Subject: Insect-sized crawler for our tunnel experiments

Hello,

We run a university laboratory that studies how very small robots move through narrow spaces. We need an insect-sized inchworm crawler that runs with no tether. Our students will use up about 50 a year.

The test tunnels are straight, with clear acrylic walls, and measure 15 mm wide by 15 mm high inside. The robot must pass through them, so it needn't steer. It starts from a lock 25 mm long. It may weigh 2 g at most, because the tunnel floor is a sensitive scale.

At two steps in three seconds it should run for one hour on a charge and cover at least 5 m of level acrylic in that time. Some tunnels have a ramp of 10 degrees, which it must climb. We want to start and stop it from outside the tunnel with a hand-held control. We expect 100 hours of crawling from each robot. All of this is indoors, dry, at room temperature.

Charging is from our 5 V bench supply, without taking the robot apart. Students will do it, so a reversed plug must be impossible, and a short circuit or an overcharge must not become dangerous. A charged robot should still be ready after a month on the shelf.

Our own instrument workshop will build them. It does small-batch precision work: two technicians assemble by hand under a microscope. They can't make hard mould tools, and they can't spend their days fitting tiny pins and screws.

Regards,
Head of the laboratory

# The design

**What an hour in the tunnel asks for**

Two steps in three seconds make 2,400 steps an hour, so 5 m needs 5,000 / 2,400 = 2.1 mm a step. A hundred hours are 240,000 cycles. The robot weighs at most 2 g, or 0.02 N, and a 10 degree ramp adds only 0.02 x sin 10° = 0.0035 N. Lifting and pushing are easy. The hard part is a stroke of over 2 mm, from a very light drive, on a tiny battery.

**A magnet that jumps onto a coil**

Shape-memory wire shortens by about 4%, so 2.1 mm without a lever needs 2.1 / 0.04 = 52.5 mm of it, folded up inside a 25 mm robot. With or without a lever, current must keep it hot for as long as it pulls. I choose a moving magnet facing a coil: an N52 block of 4.7 x 4.7 x 1.6 mm, and a coil of 6.2 x 6.2 x 2 mm and 1.25 ohm.

Four 2 mm iron balls sit two by two in the coil's 4.1 mm bore, potted in silicone. The magnet clings to them without current. Holding it by current for half of each 1.5 s cycle would take 0.9² x 1.25 x 0.75 = 0.76 J. Two pulses of 28 and 16 ms take 0.9² x 1.25 x 0.044 = 0.045 J, plus a short fade. The second pulse is reversed, and lets a spring open the gap.

**One piece of rubber as guide, spring and linkage**

A sliding bore would add friction and still need a return spring, so the magnet hangs on flexures, which are guide and spring in one. The linkage has four bending places a side. As pins, that is 8 x 50 = 400 tiny joints a year, which the technicians can't spare. Hinges of polyimide film would have to be about 0.02 mm thick to bend as easily as 0.3 mm of rubber, and each layer would be aligned and bonded by hand.

So body, spring and linkage are one casting of clear PDMS silicone, 17.55 mm long and 5.8 mm deep in its main profile. The magnet's chamber draws two arms by strips 0.3 mm thick and 1.3 mm long. The strip's root lies 1.0 mm behind and 2.45 mm inside the point about which the arm turns. A swing of 53 degrees therefore takes up 1.0 x (1 - cos 53°) + 2.45 x sin 53° = 2.35 mm, the full stroke. Links of 1.0 mm pass the motion to a tail plate 0.9 mm thick. I estimate that the plate's ends travel 3.7 mm and its middle 2.3 mm.

**The narrow window of the spring**

The spring must yield to a pulse, stay shut without current, and open on the reversed pulse. Four soft cones on the magnet's chamber, 0.5 mm high, touch the coil's chamber after 1.95 mm. They keep the magnet off the iron, and can't cling as flat rubber does. There I estimate 0.116 N of spring, between 0.14 to 0.18 N of pull without current and 0.08 to 0.11 N with it reversed.

At 0.9 A, with a magnet of full N52 strength, the motor averages 0.15 N over the stroke and peaks at 0.41 N. The spring is nearly all of its load.

A web 0.02 mm too thick is (0.32 / 0.30)³ = 1.21 times as stiff in bending. Each body is therefore measured, and kept only at 0.11 to 0.12 N at 1.9 mm. The cure time corrects a batch.

**Making the step go forward**

When the tail is drawn in, the front must hold; when it springs out, the front must slide. A claw of hard clear resin stands under the front. Its nose is round, and its rear edge is raked by 20 degrees to catch when drawn back. The tail plate has a rubber edge 0.4 mm deep, upright behind and sloped in front, which grips as it kicks. As cast, the robot stands 5.4 degrees nose up, and the keel under the coil clears the ground by 0.68 mm. The rubber's sag tilts it about a degree more, which takes roughly 0.1 mm off that.

**Battery in front, board on top**

The run needs 16 mA for an hour, so I take a 20 mAh lithium pouch of 4 x 8.4 x 8 mm. Laid on top of the coil, with the board and receiver above it, it would bring the robot to 15.0 mm, the full height of the tunnel. It stands upright in a pocket at the front instead, where its weight also loads the claw.

The board is FR4, 10 x 12 mm, and slopes up by 12 degrees to clear the pouch's shoulder. It is 0.4 mm thick and weighs about 0.09 g. At the common 1.6 mm it would weigh 0.27 g more, and the robot would pass 2 g.

**Sparing a small cell**

Connected straight to a cell of 2 ohm, the coil would draw 3.7 / (1.25 + 2) = 1.14 A, or 57 times the cell's hourly rating. An H-bridge chops the pulses, so that the cell gives 0.4 A at most while the coil gets 0.8 to 0.9 A. The cell has its own protection circuit.

An infrared receiver takes the commands through the clear walls. The hand-held control is a universal television remote, set to a 38 kHz JVC code: volume up starts the robot, volume down stops it. While a key is held, a code of about 25 ms comes again about every 60 ms. The pause between is 35 ms, so 50 ms of listening always meets part of a code, and the firmware then listens on until it has a whole one.

When stopped, the electronics sleep at 7 µA. I estimate 3 µA for themselves and 0.4 mA x 0.05 s / 5 s = 4 µA for listening. After ten minutes without a command, the firmware listens every 20 s instead of every 5 s, and the sleep falls to 3 + 1 = 4 µA. The key must then be held for up to 20 s. There is no switch.

A keyed two-pole socket under the board's left edge feeds a charger that gives 20 mA and stops at 4.2 V. The charger and the board's other small parts lie on top, behind and between the larger chips, and weigh 0.06 g.

**How each piece is made**

- **Body:** cast in a soft silicone mould, poured round a printed master. It needs no hard tool and no draft. One degree of draft on both faces would thicken a 0.3 mm web by 0.2 mm over the depth.
- **Foot:** printed in resin, standing on one end, so that no support touches the edge or the sole.
- **Board:** etched, with reflowed parts.
- **Bought:** magnet, coil, balls, cell, chips, the board's other small parts, socket, tapes, adhesive and the remote.

**Leads, assembly and repair**

Two 0.2 mm cell leads and two 0.15 mm coil leads end on pads on top of the board. None crosses a moving hinge. Two paper spacers on the pouch's shoulder keep a pressed board from pushing the coil's leads into it.

The balls are potted first. The magnet goes into the body before any iron is near, then coil and cell follow from above. The foot's three pegs press in from below. The board is set on two studs and bonded with silicone, then the coil's leads are soldered, and the cell's tabs last.

To change the cell, its leads are unsoldered, the pocket is bent forward and the cell is drawn out. To change the board, its leads are unsoldered and its bond is cut.

**Check against the brief**

- **Tunnel and lock:** met. About 19.7 mm long with its leads, 12 mm wide and 12.7 mm high, as cast, which is its longest state.
- **Mass, 2 g:** not shown yet. The sum is 1.9 g with the board's small parts, which leaves 0.1 g, but about 1.3 g of it is bought parts at assumed weights. They must be weighed before release.
- **No tether, control from outside:** met in layout; the remote's range through the acrylic is to be tested.
- **One hour:** to be tested. 20 mAh / 16 mA = 1.25 h, but the firmware stops early when the cell can no longer drive the coil.
- **5 m in that hour:** to be tested. I estimate 3.5 mm or more a step on smooth ground, with assumed friction.
- **Ramp of 10 degrees:** to be tested. My estimate for 15 degrees runs from 0.5 to 3.6 mm a step.
- **100 hours:** to be tested. The strips' roots strain by about a third each cycle, and the cell must bear about 100 charges.
- **Charging:** not complete yet, and to be tested. The keyed socket, the charger and the protected cell are in place, and nothing is taken apart. The lead from the 5 V supply isn't in the model yet: its supply end must be keyed or fixed as well, or the poles can be swapped there.
- **A month on the shelf:** to be tested. At 7 µA throughout, a month would take 720 h x 7 µA = 5 mAh, and the 15 mAh left would last only 15 / 16 = 0.94 h. With the less frequent listening it takes 720 h x 4 µA = 2.9 mAh, and the 17.1 mAh left last 17.1 / 16 = 1.07 h. Before any robot goes to the laboratory, its sleep is measured, and must be well below (20 - 16) mAh / 720 h = 5.6 µA. That limit counts on all 20 mAh, so an hour's run after a month on the shelf is to be tested, and with it the cell's self-discharge, for which 1.1 mAh is left.
- **Workshop, 50 a year:** met as to methods, with no hard moulds, loose pins or screws. The hours per robot are not costed, nor is it known how many bodies will pass the spring's limits, so the number a year isn't shown until both are worked out.

The weak spot is the spring's window. In mid-stroke the spring beats the unpowered pull of a full-strength magnet by only 0.01 to 0.02 N, so an unusually strong magnet in the softest body can fall shut again. A weak magnet at 0.8 A closes with no more to spare. At the cones, the softest body kept, at 0.11 N, has nothing over the highest reversed pull. Each motor is therefore pulsed on the bench before the board goes on, and one that fails needs another magnet or body. As the magnet lands, the robot also squats for a moment: the keel touches the ground and the linkage brushes the board's rear edge. That comes of keeping the robot low, and stays open. The board's rear edge is square in the model and must be rounded; the 100 hours' test must also show that the board's edge doesn't cut the rubber, and that the keel doesn't hold the robot back.

design.py (build123d, millimetres) builds the pieces and their assembly, and ends with product, the parts list, where each made piece names the folder of its shop programs. Its other words: bodies: what moves as one, the first standing still; joins: how the copies of a body hold; joints: a tree, each at 0 in the pose drawn; stops: copies that meet at the end of a range; loops: pins that close a linkage; followers: pushed along until they touch; rolls: how it runs on the floor; cables: drawn only; order: each copy with the way it comes from, and how far; show: about six seconds of the product at work; along: threaded on before the wire is fixed; in_place: wound, tied or threaded where it sits; limbs: a latch, tab or flap that bends as part of its piece; yearly: how many are made in a year; spec: the ratings, loads, sizes and flows of such a product; drives: what moves each axis.

FILE: design.py
"""Insect-scale inchworm crawler: a moving-magnet motor and a folding linkage in one piece of silicone.

A pulse draws the magnet onto the coil, where it clings to the iron core without current; the arms fold and pull the tail
plate in while the foot holds. A reversed pulse lets the rubber spring open, and the plate kicks the robot on.
"""

import math

from build123d import *


# The body's coordinates: x forward from the coil chamber's stop face, y to the left, z up from its underside.
DEPTH = 5.8  # the body is one profile of this height
MID = DEPTH / 2  # height of the motor's axis
WALL = 0.5  # walls of the chambers and of the cell pocket
GRIP = 0.1  # the rubber pockets, drawn unstretched, are this much narrower than what they hold
CELL_GRIP = 0.2  # the cell's pocket, both ways, since a pouch's size scatters more
LEAD_IN = 0.3  # chamfer at the pockets' mouths
CORNER_R, GROOVE_R = 0.3, 0.2
ROOT_R, BLEND_R = 0.25, 0.5  # no flexure meets its neighbour in a sharp corner

# Motor
STROKE = 2.35  # drawn as cast; without current the magnet rests near 0.4 when open and near 2.15 when shut
# Four soft cones are the stop. They square the magnet, can't cling as flat rubber does, and lift it off the iron
PIP_H, PIP_R, PIP_TAPER, PIP_PITCH = 0.5, 0.15, 25, 3.4
PIP_SQUEEZE = 0.4  # of the cones and the two walls behind them, at the end of the stroke as the magnet lands
GAP = STROKE + PIP_H - PIP_SQUEEZE  # between the two chambers
COIL_SIDE, COIL_BORE, COIL_T = 6.2, 4.1, 2.0
COIL_BORE_R = 0.2  # corner of the winding mandrel
COIL_R = COIL_BORE_R + (COIL_SIDE - COIL_BORE) / 2
COIL_X = WALL + COIL_T / 2
COIL_CHAMBER_L, COIL_CHAMBER_W = COIL_T + 2 * WALL, 7.4
KEEL_T = 0.4  # the coil is taller than the profile: its floor is a keel of this thickness under the belly
BALL_D, BALL_PLAY = 2.0, 0.02
BALL_PLACES = [(0, y * (BALL_D + BALL_PLAY) / 2, z * (BALL_D + BALL_PLAY) / 2) for z in (-1, 1) for y in (-1, 1)]
POTTING_T = 1.9
MAGNET_SIDE, MAGNET_T, MAGNET_EDGE = 4.7, 1.6, 0.1
MAGNET_X = -GAP - WALL - MAGNET_T / 2
BARB = 0.15  # the lips that close over the magnet
CHAMBER_L, CHAMBER_W, CHAMBER_R = MAGNET_T + 2 * WALL, MAGNET_SIDE + 2 * WALL, 0.4
CHAMBER_BACK = MAGNET_X - CHAMBER_L / 2
# The bridge chops each pulse, so that the cell gives 0.4 A (20 C) at most and the coil gets 0.8 to 0.9 A
CELL_AMPS, COIL_AMPS = 0.4, 0.9
# The magnet lands after about 9 ms. Both pulses outlast its rebounds, and the opening one then fades out
SHUT_MS, OPEN_MS, FADE_MS = 28, 16, 24

# Spring walls and linkage, left half. The strips stand square to the stroke, so the spring is soft in mid-stroke, where the motor
# is weakest, and still rises to where the pips touch. There it lies between the magnet's pull unpowered and its pull reversed.
BODY_W, SIDE_T = 10.0, 1.2
SIDE_ROOT, SIDE_TAPER = 1.5, -1.65  # x where a side wall begins, and where it starts to thin to its hinge
SPRING_T = 0.3  # thickness of the arms' hinges and strips
FLUTE, FLUTE_RUN = 0.1, 0.5  # the step from a side wall down to its hinge
ARM_HINGE, ARM_HINGE_L = Vector(-3.15, BODY_W / 2 - FLUTE - SPRING_T / 2), 1.1
SHOULDER, ARMPIT = Vector(-5.35, 4.5), Vector(-5.5, 3.4)  # outer and inner corner of the arm
STRIP_ROOT, STRIP_L = Vector(-4.15, CHAMBER_W / 2), 1.3  # the flexure from the magnet chamber to the arm
STRIP_END = STRIP_ROOT + Vector(0, STRIP_L)
HINGE = 0.45  # thickness of the knees and tail hinges
KNEE, KNEE_L, KNEE_NOTCH = Vector(-6.65, 2.3), 1.3, 0.4
LINK_T = 1.0
LINK_NECK = 1.0  # length over which a link thins to its hinges
LINK_HEEL = Vector(-7.7, 4.9)  # the rib beside the plate's end
TAIL_X, PLATE_T, PLATE_W = -9.35, 0.9, 9.6
TAIL_HINGE_L = 0.5
TAIL_HINGE = Vector(TAIL_X + PLATE_T + TAIL_HINGE_L / 2, 4.3)
KICK_H, KICK_LAND = 0.4, 0.3  # the plate's kicking edge stands below the belly by what the linkage sags under the weight

# How the silicone bends over a full stroke. Each part hangs on parts that move themselves, so each stands as a turn about
# the pole of its motion. An arm and its strip turn as one lever, which the chamber draws by the strip's root: the strip bends
# there, and hardly stretches. The arm's thin end bends back, and stands as part of the link. The plate goes 0.3 further than
# these turns take it, and the chamber goes straight
ARM_POLE, ARM_SWING = Vector(-3.15, 5.3), 53  # the pole lies outside the hinge, whose web curls while the side wall gives
ARM_WAIST_X = -5.95  # where the arm's thin end bends back
LINK_POLE, LINK_SWING = Vector(-7.75, -3.0), 26
PLATE_POLE, PLATE_SWING = Vector(-7.85, -6.7), 17
CHAMBER_POLE = Vector(MAGNET_X + STROKE / 2, 200)
SPARE = 1.1  # a flexure has no stop of its own, and can bend this much further than the stroke asks
STEP = 5.6

# Cell; its coordinates start at the middle of its foot. To change it, unsolder its two leads, bend the rubber pocket
# forward until the shoulder clears the board, and draw it out upward.
CELL_T, CELL_W, CELL_H, CELL_R = 4.0, 8.4, 8.0, 0.7
HEAD_T, HEAD_H, HEAD_R = 2.5, 1.0, 0.6  # the folded seam at the top of the pouch
POUCH_H, HEAD_X = CELL_H - HEAD_H, (CELL_T - HEAD_T) / 2
CELL_FOOT_R, TAPE_T = 0.4, 0.1
CELL_Z = 1.2
FLOOR = CELL_Z - TAPE_T  # of the pocket
BARE_W, BARE_Z = 5.8, 0.7  # the tapes leave the front face bare over this width, from this height up
SEAL_H, SEAL_TOP = 2.2, 0.9  # the black film reaches this far down the front, and back over the top
GUARD_T, GUARD_H, GUARD_Z = 0.7, 1.4, 6.0  # the cell's protection circuit, under that film
TAB_W, TAB_T, TAB_Y, TAB_DROP, TAB_R = 1.6, 0.1, 1.9, 4.6, 0.4
POCKET_L, POCKET_W = CELL_T + 2 * (TAPE_T + WALL), CELL_W + 2 * (TAPE_T + WALL)
CELL_X, NOSE_X = COIL_CHAMBER_L + POCKET_L / 2, COIL_CHAMBER_L + POCKET_L
SPACER_L, SPACER_W, SPACER_T, SPACER_Y = 0.9, 2.0, 0.4, 2.5  # on the cell's shoulder, each side of the coil's leads

# Friction foot: a pad under the pocket's front, from which a stout claw curves down and back. Its hard resin slides
# where the plate's rubber grips, and its raked edge catches when it is drawn back; edge and material
FOOT_L, FOOT_H, FOOT_T = 2.4, 1.9, 0.6
CLAW_L, CLAW_RAKE, CLAW_RISE, THROAT_R = 1.7, 20, 10, 0.3  # nose to edge; angles of the edge's back and of the sole
CLAW_X = NOSE_X - CLAW_L
PEG_D, PEG_H, PEG_LEAD = 0.9, 0.9, 0.2
PEG_PLACES = [(7.0, -3.0), (7.0, 3.0), (6.3, 0)]  # pressed into the pocket's floor, wet with silicone adhesive; they fit only one way round

# Board; its coordinates start at the middle of its underside. It slopes up to the cell's shoulder.
BOARD_L, BOARD_W, BOARD_T, BOARD_R = 10.0, 12.0, 0.4, 0.3
BOARD_X, BOARD_Z, BOARD_TILT = -0.5, 7.9, 12
# The coil chamber's cross walls are the board's seat, and keep its adhesive from the motor's gap;
# a ledge reaches back under its centre of mass
LEDGE_L, LEDGE_FOOT, LEDGE_TOP = 1.0, 6.4, 7.4  # its reach, and the heights between which it leans out
PILOT_D, PILOT_HOLE, PILOT_LEAD = 0.7, 0.8, 0.15
PILOT_PLACES = [(0.3, -0.4), (0.3, 1.9)]  # two studs on the ledge, in plated holes
BOND_W, BOND_Y = 5.0, -0.5  # clear of the charging socket
LEAD_WAY, LEAD_SILL = 3.0, 6.8  # the coil's leads leave by a notch in the seat and the bond
CONTROLLER_AT, CONTROLLER_SIDE, CONTROLLER_H = (-0.95, -3.1), 3.0, 0.85  # VQFN-20
BRIDGE_AT, BRIDGE_TURN, BRIDGE_SIDE, BRIDGE_H = (2.55, -3.0), -90, 2.0, 0.75  # WSON-8
CONTROLLER_PINS, BRIDGE_PINS = (5, 0.4), (4, 0.5)  # pins a side, and their pitch
CHARGER_AT, CHARGER_TURN, CHARGER_SIZE = (-3.6, 3.6), 90, (3.0, 2.0, 0.9)  # DFN-8, with pins like the bridge's
LARGE_CAPACITOR_SIZE, SMALL_CAPACITOR_SIZE, RESISTOR_SIZE = (2.0, 1.25, 1.25), (1.0, 0.5, 0.5), (1.0, 0.5, 0.35)
LARGE_CAPACITOR_PLACES = [Location((-3.9, -3.1), 90), Location((2.1, -0.75), 0)]  # for the controller's rail, and for the bridge's chopped current
SMALL_CAPACITOR_PLACES = [(-4.1, 1.1), (-2.7, 1.1)]  # at the charger's input and output
RESISTOR_PLACES = [(-4.1, 0.2), (2.1, 0.5)]  # the charger's, and the coil's shunt
THERMISTOR_AT, THERMISTOR_SIZE = (2.1, 1.45), (1.6, 0.8, 0.8)
DIODE_AT, DIODE_SIZE = (-2.7, 0.2), (1.0, 0.6, 0.48)
TRANSISTOR_AT, TRANSISTOR_SIZE = (-1.2, 1.1), (1.0, 0.6, 0.5)
TOE_L, TOE_W, TOE_H = 0.3, 0.2, 0.2  # the fillet of solder at each pin
DOT_D, DOT_DEPTH, DOT_IN = 0.3, 0.03, 0.5  # pin 1 of a chip
RECEIVER_AT, RECEIVER_L, RECEIVER_W, RECEIVER_H = (0.7, 3.8), 3.8, 3.2, 1.2
RECEIVER_CORNER, RECEIVER_EDGE = 0.5, 0.1
LENS_D, LENS_TOP, LENS_X = 2.5, 3.0, 0.2
COLLAR_D, COLLAR_H = 2.9, 0.15
PIN_W, PIN_L, PIN_T, PIN_PITCH = 0.5, 0.5, 0.15, 2.0
HEAP_L, HEAP_W, HEAP_H = 0.65, 0.8, 0.4  # the solder over each of the receiver's pins
PIN_PLACES = [(RECEIVER_AT[0] + x * (RECEIVER_L + PIN_L) / 2, RECEIVER_AT[1] + y * PIN_PITCH / 2) for x, y in ((1, 1), (1, -1), (-1, -1), (-1, 1))]
# Charging socket, JST SUR with two poles. It hangs under the board's left edge and rests on a step of the seat
SOCKET_AT, SOCKET_W, SOCKET_H = (1.4, 3.85), 3.8, 1.75
SOCKET_BACK, SOCKET_FRONT = -1.1, 1.3  # from its middle, toward its mouth
SOCKET_HEEL_W, SOCKET_HEEL_L = 2.1, 0.3  # round the contacts' tails
MOUTH_W, MOUTH_H, MOUTH_DEPTH, MOUTH_LEAD = 2.4, 1.1, 1.9, 0.1
KEYWAY_W, KEYWAY_H = 0.3, 0.5  # along one half of each side, so that the plug goes in only one way up
CONTACT_T, CONTACT_H, CONTACT_L, CONTACT_PITCH = 0.1, 0.4, 1.2, 0.8
SEAT_STEP = 2.4  # y beyond which the seat is lowered by the socket's height
BUFFER_TOP = 8.0  # there the cell pocket's back wall rises between socket and pouch

# Leads. They are lap-soldered on top of the board: no wire end or solder comes through over the cell
CELL_LEAD_D, COIL_LEAD_D = 0.2, 0.15
LEAD_PAD, PAD_ROW = 1.0, 3.95
LEAD_PADS = {"plus": (PAD_ROW, -4.95), "minus": (PAD_ROW, 3.8), "coil a": (PAD_ROW, -0.7), "coil b": (PAD_ROW, 0.9)}
BEAD_H = 0.4  # solder at the leads' ends
TAB_BEAD_X, TAB_BEAD_Z, TAB_BEAD_H = NOSE_X + TAB_T, 4.6, 0.6

# It stands nose up, on the claw and the kicking edge; drawn as cast, without the sag that tilts it a degree more
PITCH = math.atan2(FOOT_H - KICK_H, CLAW_X - TAIL_X)
STANCE = Location((0, 0, KICK_H * math.cos(PITCH) - TAIL_X * math.sin(PITCH)), (0, -math.degrees(PITCH), 0))
ON_BOARD = Location((BOARD_X, 0, BOARD_Z), (0, -BOARD_TILT, 0))
UP = (Align.CENTER, Align.CENTER, Align.MIN)


def pin_rows(chip, side, count, pitch, turns):
    return [chip * Rot(0, 0, turn) * Pos(side / 2, (k - (count - 1) / 2) * pitch) for turn in turns for k in range(count)]


TOE_PLACES = [*pin_rows(Location(CONTROLLER_AT), CONTROLLER_SIDE, *CONTROLLER_PINS, (0, 90, 180, 270)), *pin_rows(Location(BRIDGE_AT, BRIDGE_TURN), BRIDGE_SIDE, *BRIDGE_PINS, (0, 180)),
              *pin_rows(Location(CHARGER_AT, CHARGER_TURN), CHARGER_SIZE[0], *BRIDGE_PINS, (0, 180))]
HEAP_PLACES = [Location((x, y), 0 if x > RECEIVER_AT[0] else 180) * Pos(-PIN_L / 2, 0) for x, y in PIN_PLACES]


def corners(radius, *points):
    return [(Vector(p).X, Vector(p).Y, radius) for p in points]


def both_sides(half):
    """A face with rounded corners from the corners (x, y, radius) of its left half."""
    whole = half + [(x, -y, radius) for x, y, radius in reversed(half)]
    with BuildSketch(mode=Mode.PRIVATE) as plan:
        Polygon(*[(x, y) for x, y, _ in whole], align=None)
        for radius in sorted({r for _, _, r in whole}):
            fillet([plan.vertices().sort_by_distance((x, y, 0))[0] for x, y, r in whole if r == radius], radius)
    return plan.sketch


def hinge_face(at, length, side, thickness=HINGE):
    """The front and the rear end of a hinge's outer (side 1) or inner (side -1) face."""
    return [at + Vector(end * length / 2, side * thickness / 2) for end in (1, -1)]


def body_profile():
    """Plan of the body: its outline, less the motor's gap and the window inside the linkage."""
    side_in, chamber = BODY_W / 2 - SIDE_T, CHAMBER_W / 2
    strip = Vector(SPRING_T / 2, 0)
    along = (TAIL_HINGE - KNEE).normalized()
    across = Vector(along.Y, -along.X) * LINK_T / 2
    link_start, link_end = KNEE + along * LINK_NECK, TAIL_HINGE - along * LINK_NECK
    outline = [
        *corners(CORNER_R, (NOSE_X, POCKET_W / 2), (COIL_CHAMBER_L, POCKET_W / 2)),  # cell pocket
        *corners(GROOVE_R, (COIL_CHAMBER_L, COIL_CHAMBER_W / 2), (SIDE_ROOT, COIL_CHAMBER_W / 2)),  # coil chamber
        *corners(CORNER_R, (SIDE_ROOT, BODY_W / 2), (ARM_HINGE.X + ARM_HINGE_L / 2 + FLUTE_RUN, BODY_W / 2)),  # side wall
        *corners(BLEND_R, *hinge_face(ARM_HINGE, ARM_HINGE_L, 1, SPRING_T)), *corners(CORNER_R, SHOULDER),  # arm
        *corners(ROOT_R, *hinge_face(KNEE, KNEE_NOTCH, 1)), *corners(CORNER_R, link_start + across),  # knee, link
        *corners(GROOVE_R, LINK_HEEL, TAIL_HINGE + Vector(0, HINGE / 2), (TAIL_X + PLATE_T - FLUTE, PLATE_W / 2)),  # tail hinge
        *corners(CORNER_R, (TAIL_X, PLATE_W / 2)),  # tail plate
    ]
    gap = [
        *corners(CORNER_R, (0, side_in), (SIDE_TAPER, side_in)), *corners(BLEND_R, *hinge_face(ARM_HINGE, ARM_HINGE_L, -1, SPRING_T)),  # side wall, hinge
        *corners(ROOT_R, STRIP_END + strip, STRIP_ROOT + strip), *corners(GROOVE_R, (-GAP, chamber)),  # strip, magnet chamber
    ]
    window = [
        *corners(CHAMBER_R, (CHAMBER_BACK, chamber)), *corners(ROOT_R, STRIP_ROOT - strip, STRIP_END - strip),  # magnet chamber, strip
        *corners(BLEND_R, ARMPIT, *hinge_face(KNEE, KNEE_L, -1)),  # arm, knee
        *corners(CORNER_R, link_start - across, link_end - across), *corners(GROOVE_R, *hinge_face(TAIL_HINGE, TAIL_HINGE_L, -1)),  # link, tail hinge
    ]
    with BuildSketch(mode=Mode.PRIVATE) as profile:
        add(both_sides(outline))
        add([both_sides(gap), both_sides(window)], mode=Mode.SUBTRACT)
    return profile.sketch


def stud(diameter, height, lead_in):
    with BuildPart(mode=Mode.PRIVATE) as pin:
        Cylinder(diameter / 2, height, align=UP)
        chamfer(pin.edges().sort_by(Axis.Z)[-1], lead_in)
    return pin.part


def pip():
    """A cone with a round tip, standing on z = 0."""
    taper = math.radians(PIP_TAPER)
    neck = Vector(PIP_R * math.cos(taper), PIP_H - PIP_R * (1 - math.sin(taper)))
    with BuildPart(mode=Mode.PRIVATE) as cone:
        with BuildSketch(Plane.XZ):
            with BuildLine():
                Polyline(neck, (neck.X + neck.Y * math.tan(taper), 0), (0, 0), (0, PIP_H))
                TangentArc((0, PIP_H), neck, tangent=(1, 0))
            make_face()
        revolve(axis=Axis.Z)
    return cone.part


def board_seat():
    """The coil chamber's two cross walls, carried up to the board's underside, and the ledge behind them."""
    with BuildPart(mode=Mode.PRIVATE) as seat:
        with BuildSketch(Plane.XZ):
            Polygon((0, DEPTH), (COIL_CHAMBER_L, DEPTH), (COIL_CHAMBER_L, 2 * DEPTH), (-LEDGE_L, 2 * DEPTH), (-LEDGE_L, LEDGE_TOP), (0, LEDGE_FOOT), align=None)
            with Locations((COIL_X, DEPTH)):
                Rectangle(COIL_T, DEPTH, align=(Align.CENTER, Align.MIN), mode=Mode.SUBTRACT)
        extrude(amount=COIL_CHAMBER_W / 2, both=True)
        split(bisect_by=Plane(ON_BOARD), keep=Keep.BOTTOM)
        crests = seat.edges().filter_by(Axis.Y).filter_by_position(Axis.Z, LEDGE_TOP, 2 * DEPTH)
        chamfer(crests.filter_by_position(Axis.X, WALL / 2, COIL_CHAMBER_L - WALL / 2), LEAD_IN)
        with Locations((COIL_X, 0, LEAD_SILL)):  # notch for the coil's leads
            Box(COIL_T, LEAD_WAY, DEPTH, align=(Align.MIN, Align.CENTER, Align.MIN), mode=Mode.SUBTRACT)
        with Locations(ON_BOARD), Locations((0, SEAT_STEP, -SOCKET_H)):  # step for the charging socket
            Box(BOARD_L, BOARD_W, DEPTH, align=(Align.CENTER, Align.MIN, Align.MIN), mode=Mode.SUBTRACT)
        with Locations(ON_BOARD), Locations(*PILOT_PLACES):
            add(stud(PILOT_D, BOARD_T, PILOT_LEAD))
    return seat.part


def cell_buffer():
    """The cell pocket's back wall, carried up in front of the charging socket."""
    with BuildPart(mode=Mode.PRIVATE) as buffer:
        with Locations((COIL_CHAMBER_L, SEAT_STEP, BUFFER_TOP)):
            Box(WALL + CELL_GRIP / 2, CELL_W / 2 - SEAT_STEP, BUFFER_TOP - MID, align=(Align.MIN, Align.MIN, Align.MAX))
        chamfer(buffer.faces().sort_by(Axis.Z)[-1].edges().sort_by(Axis.X)[-1], LEAD_IN)
        with Locations(ON_BOARD), Locations(SOCKET_AT):
            Box(SOCKET_W, BOARD_W, 2 * SOCKET_H, mode=Mode.SUBTRACT)
    return buffer.part


def make_body():
    """One casting of PDMS, tested to 1.02 MPa: cell pocket, coil chamber, spring walls, magnet chamber, arms, links and tail plate."""
    with BuildPart() as body:
        extrude(body_profile(), DEPTH)
        with BuildSketch(Plane.YZ):  # keel
            with Locations((0, MID - COIL_SIDE / 2 - KEEL_T)):
                RectangleRounded(COIL_SIDE + 2 * WALL, DEPTH, COIL_R + KEEL_T, align=(Align.CENTER, Align.MIN))
        extrude(amount=COIL_CHAMBER_L)
        with BuildSketch(Plane.XZ):  # kicking edge
            Polygon((TAIL_X, 0), (TAIL_X, -KICK_H), (TAIL_X + KICK_LAND, -KICK_H), (TAIL_X + PLATE_T, 0), align=None)
        extrude(amount=PLATE_W / 2 - CORNER_R, both=True)
        with BuildSketch(Plane.XY.offset(FLOOR)):  # cell pocket
            with Locations((CELL_X, 0)):
                RectangleRounded(POCKET_L - 2 * WALL - CELL_GRIP, POCKET_W - 2 * WALL - CELL_GRIP, CELL_R + TAPE_T - CELL_GRIP / 2)
        extrude(amount=DEPTH, mode=Mode.SUBTRACT)
        with BuildSketch(Plane.YZ.offset(COIL_X)):  # coil seat
            with Locations((0, MID - COIL_SIDE / 2)):
                RectangleRounded(COIL_SIDE - GRIP, 2 * COIL_SIDE, COIL_R, align=(Align.CENTER, Align.MIN))
        extrude(amount=COIL_T / 2, both=True, mode=Mode.SUBTRACT)
        with BuildSketch(Plane.YZ.offset(MAGNET_X)):  # magnet seat, with a lip over each end
            with Locations((0, MID)):
                Rectangle(MAGNET_SIDE - GRIP, MAGNET_SIDE)
                Rectangle(MAGNET_SIDE - GRIP - 2 * BARB, DEPTH, align=(Align.CENTER, Align.MIN))
        extrude(amount=MAGNET_T / 2, both=True, mode=Mode.SUBTRACT)
        _, magnet_mouth, _, coil_mouth, cell_mouth = body.faces().sort_by(Axis.Z)[-1].inner_wires().sort_by(Axis.X)
        chamfer(magnet_mouth.edges() + cell_mouth.edges() + coil_mouth.edges().filter_by(Axis.X), LEAD_IN)
        add([board_seat(), cell_buffer()])
        with Locations(*[(x, y, 0) for x, y in PEG_PLACES]):  # holes for the foot's pegs
            Cylinder((PEG_D - GRIP) / 2, FLOOR, align=UP, mode=Mode.SUBTRACT)
        with Locations(Plane.YZ.offset(-GAP)):
            with Locations((0, MID)), GridLocations(PIP_PITCH, PIP_PITCH, 2, 2):
                add(pip())
    return body.part


def make_foot():
    """Slides forward on its round nose, and digs its edge in when it is drawn back."""
    edge = Vector(CLAW_X, -FOOT_H)
    throat = edge + Vector(math.tan(math.radians(CLAW_RAKE)), 1) * (FOOT_H - FOOT_T)
    with BuildPart() as foot:
        with BuildSketch(Plane.XZ) as section:
            with BuildLine():
                Polyline(edge, throat, (NOSE_X - FOOT_L, -FOOT_T), (NOSE_X - FOOT_L, 0), (NOSE_X, 0))
                TangentArc(edge, (NOSE_X, 0), tangent=Vector(1, 0).rotate(Axis.Z, CLAW_RISE))
            make_face()
            fillet(section.vertices().sort_by_distance(throat)[0], THROAT_R)
        extrude(amount=POCKET_W / 2, both=True)
        with Locations(*PEG_PLACES):
            add(stud(PEG_D, PEG_H, PEG_LEAD))
    return foot.part


def make_coil():
    """65 turns of 0.15 self-bonding wire, 1.25 ohm."""
    with BuildPart() as coil:
        with BuildSketch(Plane.YZ):
            RectangleRounded(COIL_SIDE, COIL_SIDE, COIL_R)
            RectangleRounded(COIL_BORE, COIL_BORE, COIL_BORE_R, mode=Mode.SUBTRACT)
        extrude(amount=COIL_T / 2, both=True)
    return coil.part


def make_iron_ball():
    with BuildPart() as ball:
        Sphere(BALL_D / 2)
    return ball.part


def make_core_potting():
    """PDMS, poured round the four balls in the coil's bore."""
    with BuildPart() as potting:
        with BuildSketch(Plane.YZ):
            RectangleRounded(COIL_BORE, COIL_BORE, COIL_BORE_R)
        extrude(amount=POTTING_T / 2, both=True)
        with Locations(*BALL_PLACES):
            Sphere(BALL_D / 2, mode=Mode.SUBTRACT)
    return potting.part


def make_magnet():
    """N52 block, magnetised through its thickness."""
    with BuildPart() as magnet:
        Box(MAGNET_T, MAGNET_SIDE, MAGNET_SIDE)
        chamfer(magnet.edges(), MAGNET_EDGE)
    return magnet.part


def pouch(grow):
    """The pouch below its head, or what lies within grow of it."""
    with BuildPart(mode=Mode.PRIVATE) as bag:
        with BuildSketch(Plane.XY.offset(-grow)):
            RectangleRounded(CELL_T + 2 * grow, CELL_W + 2 * grow, CELL_R + grow)
        extrude(amount=POUCH_H + 2 * grow)
        fillet(bag.faces().sort_by(Axis.Z)[0].edges(), CELL_FOOT_R + grow)
    return bag.part


def cell_head(grow):
    """The head of the pouch, or what lies within grow of it."""
    with BuildPart(mode=Mode.PRIVATE) as head:
        with BuildSketch(Plane.XY.offset(POUCH_H)):
            with Locations((HEAD_X, 0)):
                RectangleRounded(HEAD_T + 2 * grow, CELL_W + 2 * grow, CELL_R + grow)
        extrude(amount=HEAD_H + grow)
        fillet(head.faces().sort_by(Axis.Z)[-1].edges(), HEAD_R + grow)
    return head.part


def make_cell_protection():
    """Cuts off at overcharge, deep discharge and a short circuit; the chopped pulses stay under its limits."""
    with BuildPart(mode=Mode.PRIVATE) as guard:
        with Locations((CELL_T / 2, 0, GUARD_Z)):
            Box(GUARD_T, BARE_W, GUARD_H, align=(Align.MAX, Align.CENTER, Align.MIN))
    return guard.part


def make_cell():
    """Pouch cell; the board's edge lies over the shoulder behind its head."""
    with BuildPart() as cell:
        add(pouch(0))
        add(cell_head(0))
        add(make_cell_protection(), mode=Mode.SUBTRACT)
    return cell.part


def make_cell_wrap():
    """Polyimide tape round the pouch, folded under its foot and over its shoulder."""
    with BuildPart() as wrap:
        add(pouch(TAPE_T))
        add(pouch(0), mode=Mode.SUBTRACT)
        with Locations((HEAD_X - HEAD_T / 2 - TAPE_T, 0, POUCH_H)):
            Box(CELL_T, POCKET_W, HEAD_H, align=(Align.MIN, Align.CENTER, Align.MIN), mode=Mode.SUBTRACT)
        with Locations((CELL_T / 2, 0, BARE_Z)):
            Box(WALL, BARE_W, CELL_H, align=UP, mode=Mode.SUBTRACT)
    return wrap.part


def make_cell_cap():
    """White tape over the pouch's head, open in front where the tabs come out."""
    with BuildPart() as cap:
        add(cell_head(TAPE_T))
        add(cell_head(0), mode=Mode.SUBTRACT)
        with Locations((CELL_T / 2, 0, POUCH_H)):
            Box(2 * SEAL_TOP, BARE_W, 2 * HEAD_H, align=UP, mode=Mode.SUBTRACT)
    return cap.part


def make_cell_spacer():
    """Stops the board's edge when a finger presses on it, before it can push the coil's leads into the pouch."""
    with BuildPart() as spacer:
        Box(SPACER_L, SPACER_W, SPACER_T, align=(Align.MIN, Align.CENTER, Align.MIN))
    return spacer.part


def folded_strip(corner, radius, start, thickness, width):
    """A strip that runs forward from x = start[0], round the inside corner (x, z), and down to z = start[1]."""
    with BuildPart() as strip:
        with BuildSketch(Plane.XZ):
            RectangleRounded(2 * (corner[0] + thickness), 2 * (corner[1] + thickness), radius + thickness)
            RectangleRounded(2 * corner[0], 2 * corner[1], radius, mode=Mode.SUBTRACT)
            with Locations(start):
                Rectangle(CELL_T, CELL_H, align=(Align.MIN, Align.MIN), mode=Mode.INTERSECT)
        extrude(amount=width / 2, both=True)
    return strip.part


def make_cell_seal():
    """The black film over the front of the head, slit for the tabs."""
    film = folded_strip((CELL_T / 2, CELL_H), HEAD_R, (CELL_T / 2 - SEAL_TOP, CELL_H - SEAL_H), TAPE_T, BARE_W)
    with BuildPart() as seal:
        add(film)
        with Locations((CELL_T / 2, -TAB_Y, POUCH_H), (CELL_T / 2, TAB_Y, POUCH_H)):
            Box(WALL, TAB_W, TAB_T, align=UP, mode=Mode.SUBTRACT)
    return seal.part


def make_cell_tab():
    """Nickel tab, folded down over the pocket's front wall."""
    return folded_strip((POCKET_L / 2, POUCH_H), TAB_R, (CELL_T / 2, POUCH_H - TAB_DROP), TAB_T, TAB_W)


def solder_dome(diameter, height):
    with BuildPart() as dome:
        with BuildSketch(Plane.XZ):
            with BuildLine():
                Polyline((diameter / 2, 0), (0, 0), (0, height))
                TangentArc((0, height), (diameter / 2, 0), tangent=(1, 0))
            make_face()
        revolve(axis=Axis.Z)
    return dome.part


def make_solder_bead():
    """The solder in which a lead ends on a pad."""
    return solder_dome(LEAD_PAD, BEAD_H)


def make_tab_bead():
    """The solder in which a lead ends on a tab; it wets the tab's whole width."""
    return solder_dome(TAB_W, TAB_BEAD_H)


def make_board():
    with BuildPart() as board:
        with BuildSketch():
            RectangleRounded(BOARD_L, BOARD_W, BOARD_R)
            with Locations(*PILOT_PLACES):
                Circle(PILOT_HOLE / 2, mode=Mode.SUBTRACT)
        extrude(amount=BOARD_T)
    return board.part


def make_board_bond():
    """Silicone paste between the seat's walls; what the board presses out goes sideways, over the coil. It is cut to change the board."""
    with BuildPart() as bond:
        with BuildSketch(Plane.XY.offset(MID + COIL_BORE / 2)):
            with Locations((COIL_X, BOND_Y)):
                Rectangle(COIL_T, BOND_W)
            with Locations((COIL_X + COIL_T / 2, 0)):
                RectangleRounded(COIL_T, LEAD_WAY, BLEND_R, mode=Mode.SUBTRACT)
        extrude(amount=DEPTH)
        split(bisect_by=Plane(ON_BOARD), keep=Keep.BOTTOM)
        with Locations((COIL_X, 0, MID)):
            add(make_coil(), mode=Mode.SUBTRACT)
    return bond.part


def flat_chip(length, width, height):
    with BuildPart() as chip:
        Box(length, width, height, align=UP)
        with Locations((DOT_IN - length / 2, width / 2 - DOT_IN, height)):
            Cylinder(DOT_D / 2, 2 * DOT_DEPTH, mode=Mode.SUBTRACT)
    return chip.part


def make_controller():
    return flat_chip(CONTROLLER_SIDE, CONTROLLER_SIDE, CONTROLLER_H)


def make_bridge():
    return flat_chip(BRIDGE_SIDE, BRIDGE_SIDE, BRIDGE_H)


def make_charger():
    return flat_chip(*CHARGER_SIZE)


def small_part(size):
    with BuildPart() as part:
        Box(*size, align=UP)
    return part.part


def make_large_capacitor():
    return small_part(LARGE_CAPACITOR_SIZE)


def make_small_capacitor():
    return small_part(SMALL_CAPACITOR_SIZE)


def make_resistor():
    return small_part(RESISTOR_SIZE)


def make_thermistor():
    return small_part(THERMISTOR_SIZE)


def make_diode():
    return small_part(DIODE_SIZE)


def make_transistor():
    """It switches the receiver."""
    return small_part(TRANSISTOR_SIZE)


def make_solder_toe():
    """The reflowed solder at the end of a chip's pin."""
    with BuildPart() as toe:
        with BuildSketch(Plane.XZ):
            Polygon((0, 0), (TOE_L, 0), (TOE_L, TOE_H / 4), (0, TOE_H), align=None)
        extrude(amount=TOE_W / 2, both=True)
    return toe.part


def make_receiver():
    """Infrared receiver: a flat package with cut corners, and its lens in a low collar."""
    with BuildPart() as receiver:
        Box(RECEIVER_L, RECEIVER_W, RECEIVER_H, align=UP)
        chamfer(receiver.edges().filter_by(Axis.Z), RECEIVER_CORNER)
        chamfer(receiver.faces().sort_by(Axis.Z)[-1].edges(), RECEIVER_EDGE)
        with BuildSketch(Plane.XZ):
            with Locations((LENS_X, 0)):
                SlotOverall(2 * LENS_TOP, LENS_D, rotation=90)
                Rectangle(LENS_D, 2 * LENS_TOP, align=(Align.MIN, Align.MIN), mode=Mode.INTERSECT)
        revolve(axis=Axis((LENS_X, 0, 0), (0, 0, 1)))
        with Locations((LENS_X, 0, RECEIVER_H)):
            Cylinder(COLLAR_D / 2, COLLAR_H, align=UP)
    return receiver.part


def make_receiver_pin():
    with BuildPart() as pin:
        Box(PIN_L, PIN_W, PIN_T, align=UP)
    return pin.part


def make_pin_solder():
    """The reflowed solder that covers a pin of the receiver, from its package at x = 0 outward."""
    with BuildPart() as heap:
        with BuildSketch(Plane.XZ):
            with BuildLine():
                Polyline((HEAP_L, 0), (0, 0), (0, HEAP_H))
                TangentArc((0, HEAP_H), (HEAP_L, 0), tangent=(1, 0))
            make_face()
        extrude(amount=HEAP_W / 2, both=True)
        with Locations((PIN_L / 2, 0)):
            add(make_receiver_pin(), mode=Mode.SUBTRACT)
    return heap.part


def make_charge_socket():
    """It hangs from z = 0, with its mouth toward +y."""
    with BuildPart() as socket:
        with Locations((0, SOCKET_BACK, 0)):
            Box(SOCKET_W, SOCKET_FRONT - SOCKET_BACK, SOCKET_H, align=(Align.CENTER, Align.MIN, Align.MAX))
            Box(SOCKET_HEEL_W, SOCKET_HEEL_L, SOCKET_H, align=(Align.CENTER, Align.MAX, Align.MAX))
        with BuildSketch(Plane.XZ.offset(-SOCKET_FRONT)):
            with Locations((0, -SOCKET_H / 2)):
                Rectangle(MOUTH_W, MOUTH_H)
            with Locations((0, (MOUTH_H - SOCKET_H) / 2)):
                Rectangle(MOUTH_W + 2 * KEYWAY_W, KEYWAY_H, align=(Align.CENTER, Align.MAX))
        extrude(amount=MOUTH_DEPTH, mode=Mode.SUBTRACT)
        chamfer(socket.faces().sort_by(Axis.Y)[-1].inner_wires()[0].edges(), MOUTH_LEAD)
        with Locations((0, SOCKET_FRONT - MOUTH_DEPTH, -SOCKET_H / 2)), GridLocations(CONTACT_PITCH, 0, 2, 1):
            Box(CONTACT_T, CONTACT_L, CONTACT_H, align=(Align.CENTER, Align.MIN, Align.CENTER))
    return socket.part

if __name__ == "__main__":
    in_coil = STANCE * Location((COIL_X, 0, MID))
    in_pocket = STANCE * Location((CELL_X, 0, CELL_Z))
    board_top = STANCE * ON_BOARD * Location((0, 0, BOARD_T))
    ball, tab, bead, pin, toe = make_iron_ball(), make_cell_tab(), make_solder_bead(), make_receiver_pin(), make_solder_toe()
    spacer, tab_bead, heap = make_cell_spacer(), make_tab_bead(), make_pin_solder()
    large_capacitor, small_capacitor, resistor = make_large_capacitor(), make_small_capacitor(), make_resistor()
    assembly = Compound(children=[
        STANCE * make_body(),  # Body-1
        STANCE * make_foot(),  # Foot-1
        in_coil * make_coil(),  # Coil-1
        *[in_coil * Location(place) * ball for place in BALL_PLACES],  # Iron ball
        in_coil * make_core_potting(),  # Core potting-1
        STANCE * Location((MAGNET_X, 0, MID)) * make_magnet(),  # Magnet-1
        in_pocket * make_cell(),  # Cell-1
        in_pocket * make_cell_protection(),  # Cell protection-1
        in_pocket * make_cell_seal(),  # Cell seal-1
        *[in_pocket * Location((0, y, 0)) * tab for y in (-TAB_Y, TAB_Y)],  # Cell tab
        in_pocket * make_cell_wrap(),  # Cell wrap-1
        in_pocket * make_cell_cap(),  # Cell cap-1
        *[in_pocket * Location((-CELL_T / 2 - TAPE_T, y, POUCH_H + TAPE_T)) * spacer for y in (-SPACER_Y, SPACER_Y)],  # Cell spacer
        STANCE * ON_BOARD * make_board(),  # Board-1
        STANCE * ON_BOARD * Location(SOCKET_AT) * make_charge_socket(),  # Charge socket-1
        STANCE * make_board_bond(),  # Board bond-1
        board_top * Location(CONTROLLER_AT) * make_controller(),  # Controller-1
        board_top * Location(BRIDGE_AT, BRIDGE_TURN) * make_bridge(),  # Bridge-1
        board_top * Location(CHARGER_AT, CHARGER_TURN) * make_charger(),  # Charger-1
        *[board_top * place * large_capacitor for place in LARGE_CAPACITOR_PLACES],  # Large capacitor
        *[board_top * Location(place) * small_capacitor for place in SMALL_CAPACITOR_PLACES],  # Small capacitor
        *[board_top * Location(place) * resistor for place in RESISTOR_PLACES],  # Resistor
        board_top * Location(THERMISTOR_AT) * make_thermistor(),  # Thermistor-1
        board_top * Location(DIODE_AT) * make_diode(),  # Diode-1
        board_top * Location(TRANSISTOR_AT) * make_transistor(),  # Transistor-1
        *[board_top * place * toe for place in TOE_PLACES],  # Solder toe
        board_top * Location(RECEIVER_AT) * make_receiver(),  # Receiver-1
        *[board_top * Location(place) * pin for place in PIN_PLACES],  # Receiver pin
        *[board_top * place * heap for place in HEAP_PLACES],  # Pin solder
        *[STANCE * Location((TAB_BEAD_X, y, TAB_BEAD_Z), (0, 90, 0)) * tab_bead for y in (-TAB_Y, TAB_Y)],  # Tab bead
        *[board_top * Location(place) * bead for place in LEAD_PADS.values()],  # Solder bead
    ])


def point(x, y, z=MID, frame=STANCE):
    return list((frame * Location((x, y, z))).position)


def way(x, y, z, frame=STANCE):
    return list(Vector(point(x, y, z, frame)) - Vector(point(0, 0, 0, frame)))


def on_board(x, y, z):
    return point(x, y, BOARD_T + z, STANCE * ON_BOARD)


FORWARD, ACROSS, UPWARD, BOARD_UP = way(1, 0, 0), way(0, 1, 0), way(0, 0, 1), way(0, 0, 1, STANCE * ON_BOARD)
SIDES = (("left", 1), ("right", -1))
SEAM, STUB = 0.01, 0.2  # a limb's box reaches this far past its faces, and past the plate's back, where the mould's vents are cut off


def limb(name, x0, x1, y0, y1, pole, swing, side=1):
    """What is left of the body between x0 and x1, y0 and y1, and how it turns; side -1 is the right one."""
    y0, y1 = sorted((side * y0, side * y1))
    return {"name": name, "of": "Body-1", "box": [[x0, y0, -KICK_H - SEAM], [x1, y1, DEPTH + SEAM]], "at": point(pole.X, side * pole.Y),
            "axis": way(0, 0, side * math.copysign(1, swing)), "range": [0, abs(swing)]}


def flexure(name, at, side=1):
    """Rubber between the magnet and that limb: it passes the stroke on, and gives across it."""
    return {"between": ["mover", name], "type": "slot", "at": point(at.X, side * at.Y), "axis": UPWARD, "along": ACROSS}


def lead(d, pad, *points):
    """An enamelled wire from the solder on a pad, through (place, direction) in the body's coordinates."""
    start = ["frame", on_board(*LEAD_PADS[pad], BEAD_H / 2), way(1, 0, 1, STANCE * ON_BOARD)]
    return {"d": d, "finish": "copper", "through": [start, *(["frame", point(*at), way(*toward)] for at, toward in points)]}


def coil_lead(pad):
    """Over the board's front edge, back across the cell's shoulder and down to the coil."""
    path = [((4.0, 9.9), (1, 0)), ((4.7, 9.2), (0, -1)), ((4.1, 8.6), (-1, -0.1)), ((3.4, 8.5), (-1, -0.25)), ((2.6, 7.5), (-0.4, -1)), ((2.2, MID + COIL_SIDE / 2), (0, -1))]
    return lead(COIL_LEAD_D, pad, *(((x, LEAD_PADS[pad][1], z), (dx, 0, dz)) for (x, z), (dx, dz) in path))


# A cell is kept if, fully charged, it holds 3.2 V under a pulse of 0.4 A; its grade
CELL = "lithium-polymer pouch cell 400808, 3.7 V 20 mAh, 20 C in pulses, 1.5 to 2.5 ohm, 4 x 8.4 x 8, with protection circuit and tabs"
RECEIVER = "infrared receiver 38 kHz, 2.0 to 5.5 V, SMD"
PINS = [f"Receiver pin-{k}" for k in range(1, 5)]
HEAPS = [f"Pin solder-{k}" for k in range(1, 5)]
SMALL_PARTS = ["Charger-1", "Large capacitor-1", "Large capacitor-2", "Small capacitor-1", "Small capacitor-2", "Resistor-1", "Resistor-2", "Thermistor-1", "Diode-1", "Transistor-1"]
TOES = [f"Solder toe-{k + 1}" for k in range(len(TOE_PLACES))]
BALLS = [f"Iron ball-{k}" for k in range(1, 5)]
TAB_BEADS, SPACERS = ["Tab bead-1", "Tab bead-2"], ["Cell spacer-1", "Cell spacer-2"]
CELL_BEADS, COIL_BEADS = ["Solder bead-1", "Solder bead-2"], ["Solder bead-3", "Solder bead-4"]

product = {
    "name": "Insect-scale inchworm crawler",
    "yearly": 50,
    "pieces": {
        "Body": {"folder": "body", "material": "silicone", "finish": "clear"},
        "Foot": {"folder": "foot", "material": "resin", "finish": "clear"},
        "Board": {"folder": "board", "material": "FR4", "finish": "#1fae7c plastic"},
        "Coil": {"bought": "self-bonded air coil 6.2 x 6.2 x 2, 1.25 ohm, 3.7 V pulsed", "material": "copper", "finish": "copper", "grams": 0.2},
        "Iron ball": {"bought": "soft iron ball 2 mm, 99.95%", "material": "iron", "finish": "steel", "grams": 0.033},
        "Core potting": {"bought": "PDMS potting resin 10:1", "material": "silicone", "finish": "clear", "grams": 0.016},
        "Magnet": {"bought": "NdFeB block magnet N52 4.7 x 4.7 x 1.6", "material": "NdFeB", "finish": "nickel", "grams": 0.27},
        "Cell": {"bought": CELL, "material": "aluminium laminate", "finish": "aluminium", "grams": 0.43},
        "Cell protection": {"bought": CELL, "material": "FR4", "finish": "black plastic", "grams": 0.015},
        "Cell seal": {"bought": CELL, "material": "PP", "finish": "black plastic", "grams": 0.002},
        "Cell tab": {"bought": CELL, "material": "nickel", "finish": "nickel", "grams": 0.007},
        "Cell wrap": {"bought": "polyimide adhesive tape 10 mm", "material": "polyimide", "finish": "#d2b414 plastic", "grams": 0.025},
        "Cell cap": {"bought": "white polyester adhesive tape 4 mm", "material": "PET", "finish": "white plastic", "grams": 0.004},
        "Cell spacer": {"bought": "self-adhesive aramid insulating paper 0.4", "material": "aramid paper", "finish": "#d9c58c plastic", "grams": 0.0007},
        "Board bond": {"bought": "neutral-curing (alkoxy) RTV silicone adhesive", "material": "silicone", "finish": "clear", "grams": 0.018},
        "Controller": {"bought": "microcontroller ATtiny1616-M, VQFN-20 3 x 3", "material": "epoxy", "finish": "#33363c plastic", "grams": 0.02},
        "Bridge": {"bought": "H-bridge DRV8837 1.8 A, WSON-8 2 x 2", "material": "epoxy", "finish": "#33363c plastic", "grams": 0.01},
        "Charger": {"bought": "lithium charger MCP73831-2ACI/MC 4.2 V, DFN-8 2 x 3", "material": "epoxy", "finish": "#33363c plastic", "grams": 0.015},
        "Large capacitor": {"bought": "ceramic capacitor 47 uF 6.3 V, 0805", "material": "ceramic", "finish": "#b99a74 plastic", "grams": 0.017},
        "Small capacitor": {"bought": "ceramic capacitor 4.7 uF 10 V, 0402", "material": "ceramic", "finish": "#b99a74 plastic", "grams": 0.0015},
        "Resistor": {"bought": "chip resistors 0402 1%, one of 49.9 kohm and one of 0.1 ohm", "material": "ceramic", "finish": "black plastic", "grams": 0.0007},
        "Thermistor": {"bought": "NTC thermistor 10 kohm, 0603", "material": "ceramic", "finish": "#33363c plastic", "grams": 0.005},
        "Diode": {"bought": "Schottky diode 30 V 0.2 A, SOD-882", "material": "epoxy", "finish": "black plastic", "grams": 0.001},
        "Transistor": {"bought": "P-channel MOSFET 20 V, SOT-883", "material": "epoxy", "finish": "black plastic", "grams": 0.001},
        "Receiver": {"bought": RECEIVER, "material": "epoxy", "finish": "black plastic", "grams": 0.035},
        "Receiver pin": {"bought": RECEIVER, "material": "copper", "finish": "tin", "grams": 0.0003},
        "Charge socket": {"bought": "keyed socket JST SM02B-SURS-TF, 2 poles, 0.5 A, for plug 02SUR-32S", "material": "PA6", "finish": "white plastic", "grams": 0.02},
        "Solder toe": {"bought": "solder paste SAC305", "material": "tin", "finish": "tin", "grams": 0.00005},
        "Pin solder": {"bought": "solder paste SAC305", "material": "tin", "finish": "tin", "grams": 0.0008},
        "Solder bead": {"bought": "solder SAC305", "material": "tin", "finish": "tin", "grams": 0.0015},
        "Tab bead": {"bought": "solder SAC305", "material": "tin", "finish": "tin", "grams": 0.005},
    },
    "bodies": {"frame": ["Body-1"], "mover": ["Magnet-1"]},
    "joins": [
        ["Foot-1", "Body-1", "press"], ["Coil-1", "Body-1", "press"], ["Cell wrap-1", "Body-1", "press"],
        ["Core potting-1", "Coil-1", "glue"], *[[name, "Core potting-1", "glue"] for name in BALLS],
        ["Cell wrap-1", "Cell-1", "glue"], ["Cell cap-1", "Cell-1", "glue"], *[[name, "Cell wrap-1", "glue"] for name in SPACERS],
        ["Board bond-1", "Body-1", "glue"], ["Board bond-1", "Coil-1", "glue"], ["Board-1", "Board bond-1", "glue"],
        *[[name, "Board-1", "solder"] for name in ["Controller-1", "Bridge-1", "Charge socket-1", *SMALL_PARTS, *TOES, *PINS, *HEAPS, *CELL_BEADS, *COIL_BEADS]],
        *[[name, f"Cell tab-{k}", "solder"] for k, name in enumerate(TAB_BEADS, 1)],
        *[[f"Cell tab-{k}", "Cell protection-1", "solder"] for k in (1, 2)],
    ],
    # Nothing slides: the magnet's chamber hangs on two mirrored strips of rubber, which guide it straight
    "joints": [{"name": "stroke", "type": "slide", "on": "frame", "moves": "mover", "at": point(MAGNET_X, 0), "axis": FORWARD, "range": [0, STROKE]}],
    "limbs": [
        limb("magnet chamber", CHAMBER_BACK - SEAM, PIP_H - GAP + SEAM, -CHAMBER_W / 2 - SEAM, CHAMBER_W / 2 + SEAM, CHAMBER_POLE, SPARE * math.degrees(STROKE / CHAMBER_POLE.Y)),
        *[limb(f"{name} plate half", TAIL_X - STUB, TAIL_HINGE.X, 0, BODY_W, PLATE_POLE, -SPARE * PLATE_SWING, side) for name, side in SIDES],
        *[limb(f"{name} link", TAIL_X, ARM_WAIST_X, 0, BODY_W, LINK_POLE, -SPARE * LINK_SWING, side) for name, side in SIDES],
        *[limb(f"{name} arm", TAIL_X, ARM_HINGE.X, 0, BODY_W, ARM_POLE, SPARE * ARM_SWING, side) for name, side in SIDES],
    ],
    "loops": [flexure("magnet chamber", Vector(MAGNET_X, 0)), *[flexure(f"{name} arm", STRIP_ROOT, side) for name, side in SIDES]],
    # Arm, link and plate don't just touch: webs of rubber join them at the knee and at the tail hinge
    "followers": [
        *[{"joint": f"{name} link", "between": [f"{name} link", f"{name} arm"], "toward": 1} for name, _ in SIDES],
        *[{"joint": f"{name} plate half", "between": [f"{name} plate half", f"{name} link"], "toward": 1} for name, _ in SIDES],
    ],
    "stops": [{"joint": "stroke", "at": STROKE, "between": ["magnet chamber", "Body-1"]}],  # open, spring and magnet balance
    # With a magnet of full N52 strength the motor pulls with 0.15 N on average over the stroke, and 0.41 N as it lands in the pips.
    # Both ratings hold for pulses of 0.9 A only; the coil bears no steady current of that size
    "drives": [{"joint": "stroke", "by": ["Coil-1", "Magnet-1"], "rated": 0.15, "peak": 0.41, "speed": 300}],
    "rolls": {"along": [1, 0, 0], "wheels": []},  # it doesn't roll, but crawls on foot and plate
    # Rail VBAT: the cell, 3.7 V, 0.4 A in pulses, 16 mA on average at 0.67 Hz and 23 mA at 1 Hz; a lead from each tab to the board.
    # Coil: 0.9 A from the bridge's two outputs (1.8 A), by its own two wire ends; the controller reads it on a shunt and sets the chopping.
    # Rail VCC: from VBAT through a diode and 47 uF, 3.4 V, 2 mA; controller, thermistor and, through a transistor, the receiver.
    # Charger: on the board, 20 mA from 5 V at the keyed socket; the lead from the 5 V supply ends in its plug.
    # The remote control is the start and the stop: the controller then shuts the bridge down, which cuts the coil off,
    # switches the receiver off between short spells of listening and sleeps at 7 uA, or at 4 uA after ten minutes without a command.
    # There is no brake, encoder or switch.
    "cables": [
        lead(CELL_LEAD_D, "minus", ((5.6, 3.6, 10.7), (1, 0, 0)), ((9.3, 3.6, 8.0), (0.5, 0, -1)), ((10.2, 3.4, 5.0), (0, -0.2, -1)),
             ((9.5, 2.6, 3.8), (-0.8, -1, 0)), ((TAB_BEAD_X + TAB_BEAD_H / 2, TAB_Y, TAB_BEAD_Z), (-0.5, -0.3, 1))),
        lead(CELL_LEAD_D, "plus", ((5.0, -4.7, 9.8), (1, 0.25, 0)), ((7.9, -3.6, 9.0), (0.7, 0.45, -0.8)), ((9.1, -2.5, 5.9), (0, 0.4, -1)), ((TAB_BEAD_X + TAB_BEAD_H / 2, -TAB_Y, TAB_BEAD_Z), (-1, 0.5, -1))),
        coil_lead("coil a"),
        coil_lead("coil b"),
    ],
    "order": [
        {"group": "stator", "steps": [{"put": ["Coil-1"]}, *[{"put": [name], "from": FORWARD, "travel": 4} for name in BALLS], {"put": ["Core potting-1"], "in_place": "poured"}]},
        {"group": "battery", "steps": [
            {"put": ["Cell-1", "Cell protection-1", "Cell seal-1", "Cell tab-1", "Cell tab-2"]}, {"put": ["Cell wrap-1"], "in_place": "wound"},
            {"put": ["Cell cap-1", *SPACERS], "from": UPWARD, "travel": 4},
        ]},
        {"group": "electronics", "steps": [
            {"put": ["Board-1"]}, {"put": ["Charge socket-1"], "from": [-v for v in BOARD_UP], "travel": 4},
            {"put": ["Controller-1", "Bridge-1"], "from": BOARD_UP, "travel": 4}, *[{"put": [name], "from": BOARD_UP, "travel": 4} for name in SMALL_PARTS], {"put": ["Receiver-1", *PINS], "from": BOARD_UP, "travel": 4},
            *[{"put": names, "from": BOARD_UP, "travel": 4} for names in (TOES[::3], TOES[1::3], TOES[2::3], HEAPS)],  # not put on: they form from printed paste in the reflow oven
            {"put": CELL_BEADS, "from": BOARD_UP, "travel": 4},  # the cell's two leads are soldered to the board on the bench
        ]},
        {"put": ["Body-1"]},
        # The body lies in its mould's lid, which backs the three floors; the magnet goes in before any iron is near
        {"put": ["Magnet-1"], "from": UPWARD, "travel": 8},
        {"put": ["@stator"], "from": UPWARD, "travel": 10},
        {"put": ["@battery"], "from": UPWARD, "travel": 8},
        {"put": ["Foot-1"], "from": way(0, 0, -1), "travel": 4},
        {"put": ["Board bond-1"], "in_place": "poured"},
        {"put": ["@electronics"], "from": BOARD_UP, "travel": 6},
        # The beads aren't put on whole: they are melted in place with an iron. The tabs come last, lifted off the wall in tweezers
        {"put": COIL_BEADS, "from": BOARD_UP, "travel": 4},
        {"put": TAB_BEADS, "from": FORWARD, "travel": 4},
    ],
    "show": [move for k in range(1, 4) for move in ({"move": {"stroke": STROKE}, "seconds": 1}, {"move": {"stroke": 0, "roll": k * STEP}, "seconds": 1})],
    "spec": {"grams": 1.9, "volts": 3.7, "watts": 0.059, "run_hours": 1},  # power and run time at 0.67 Hz
}
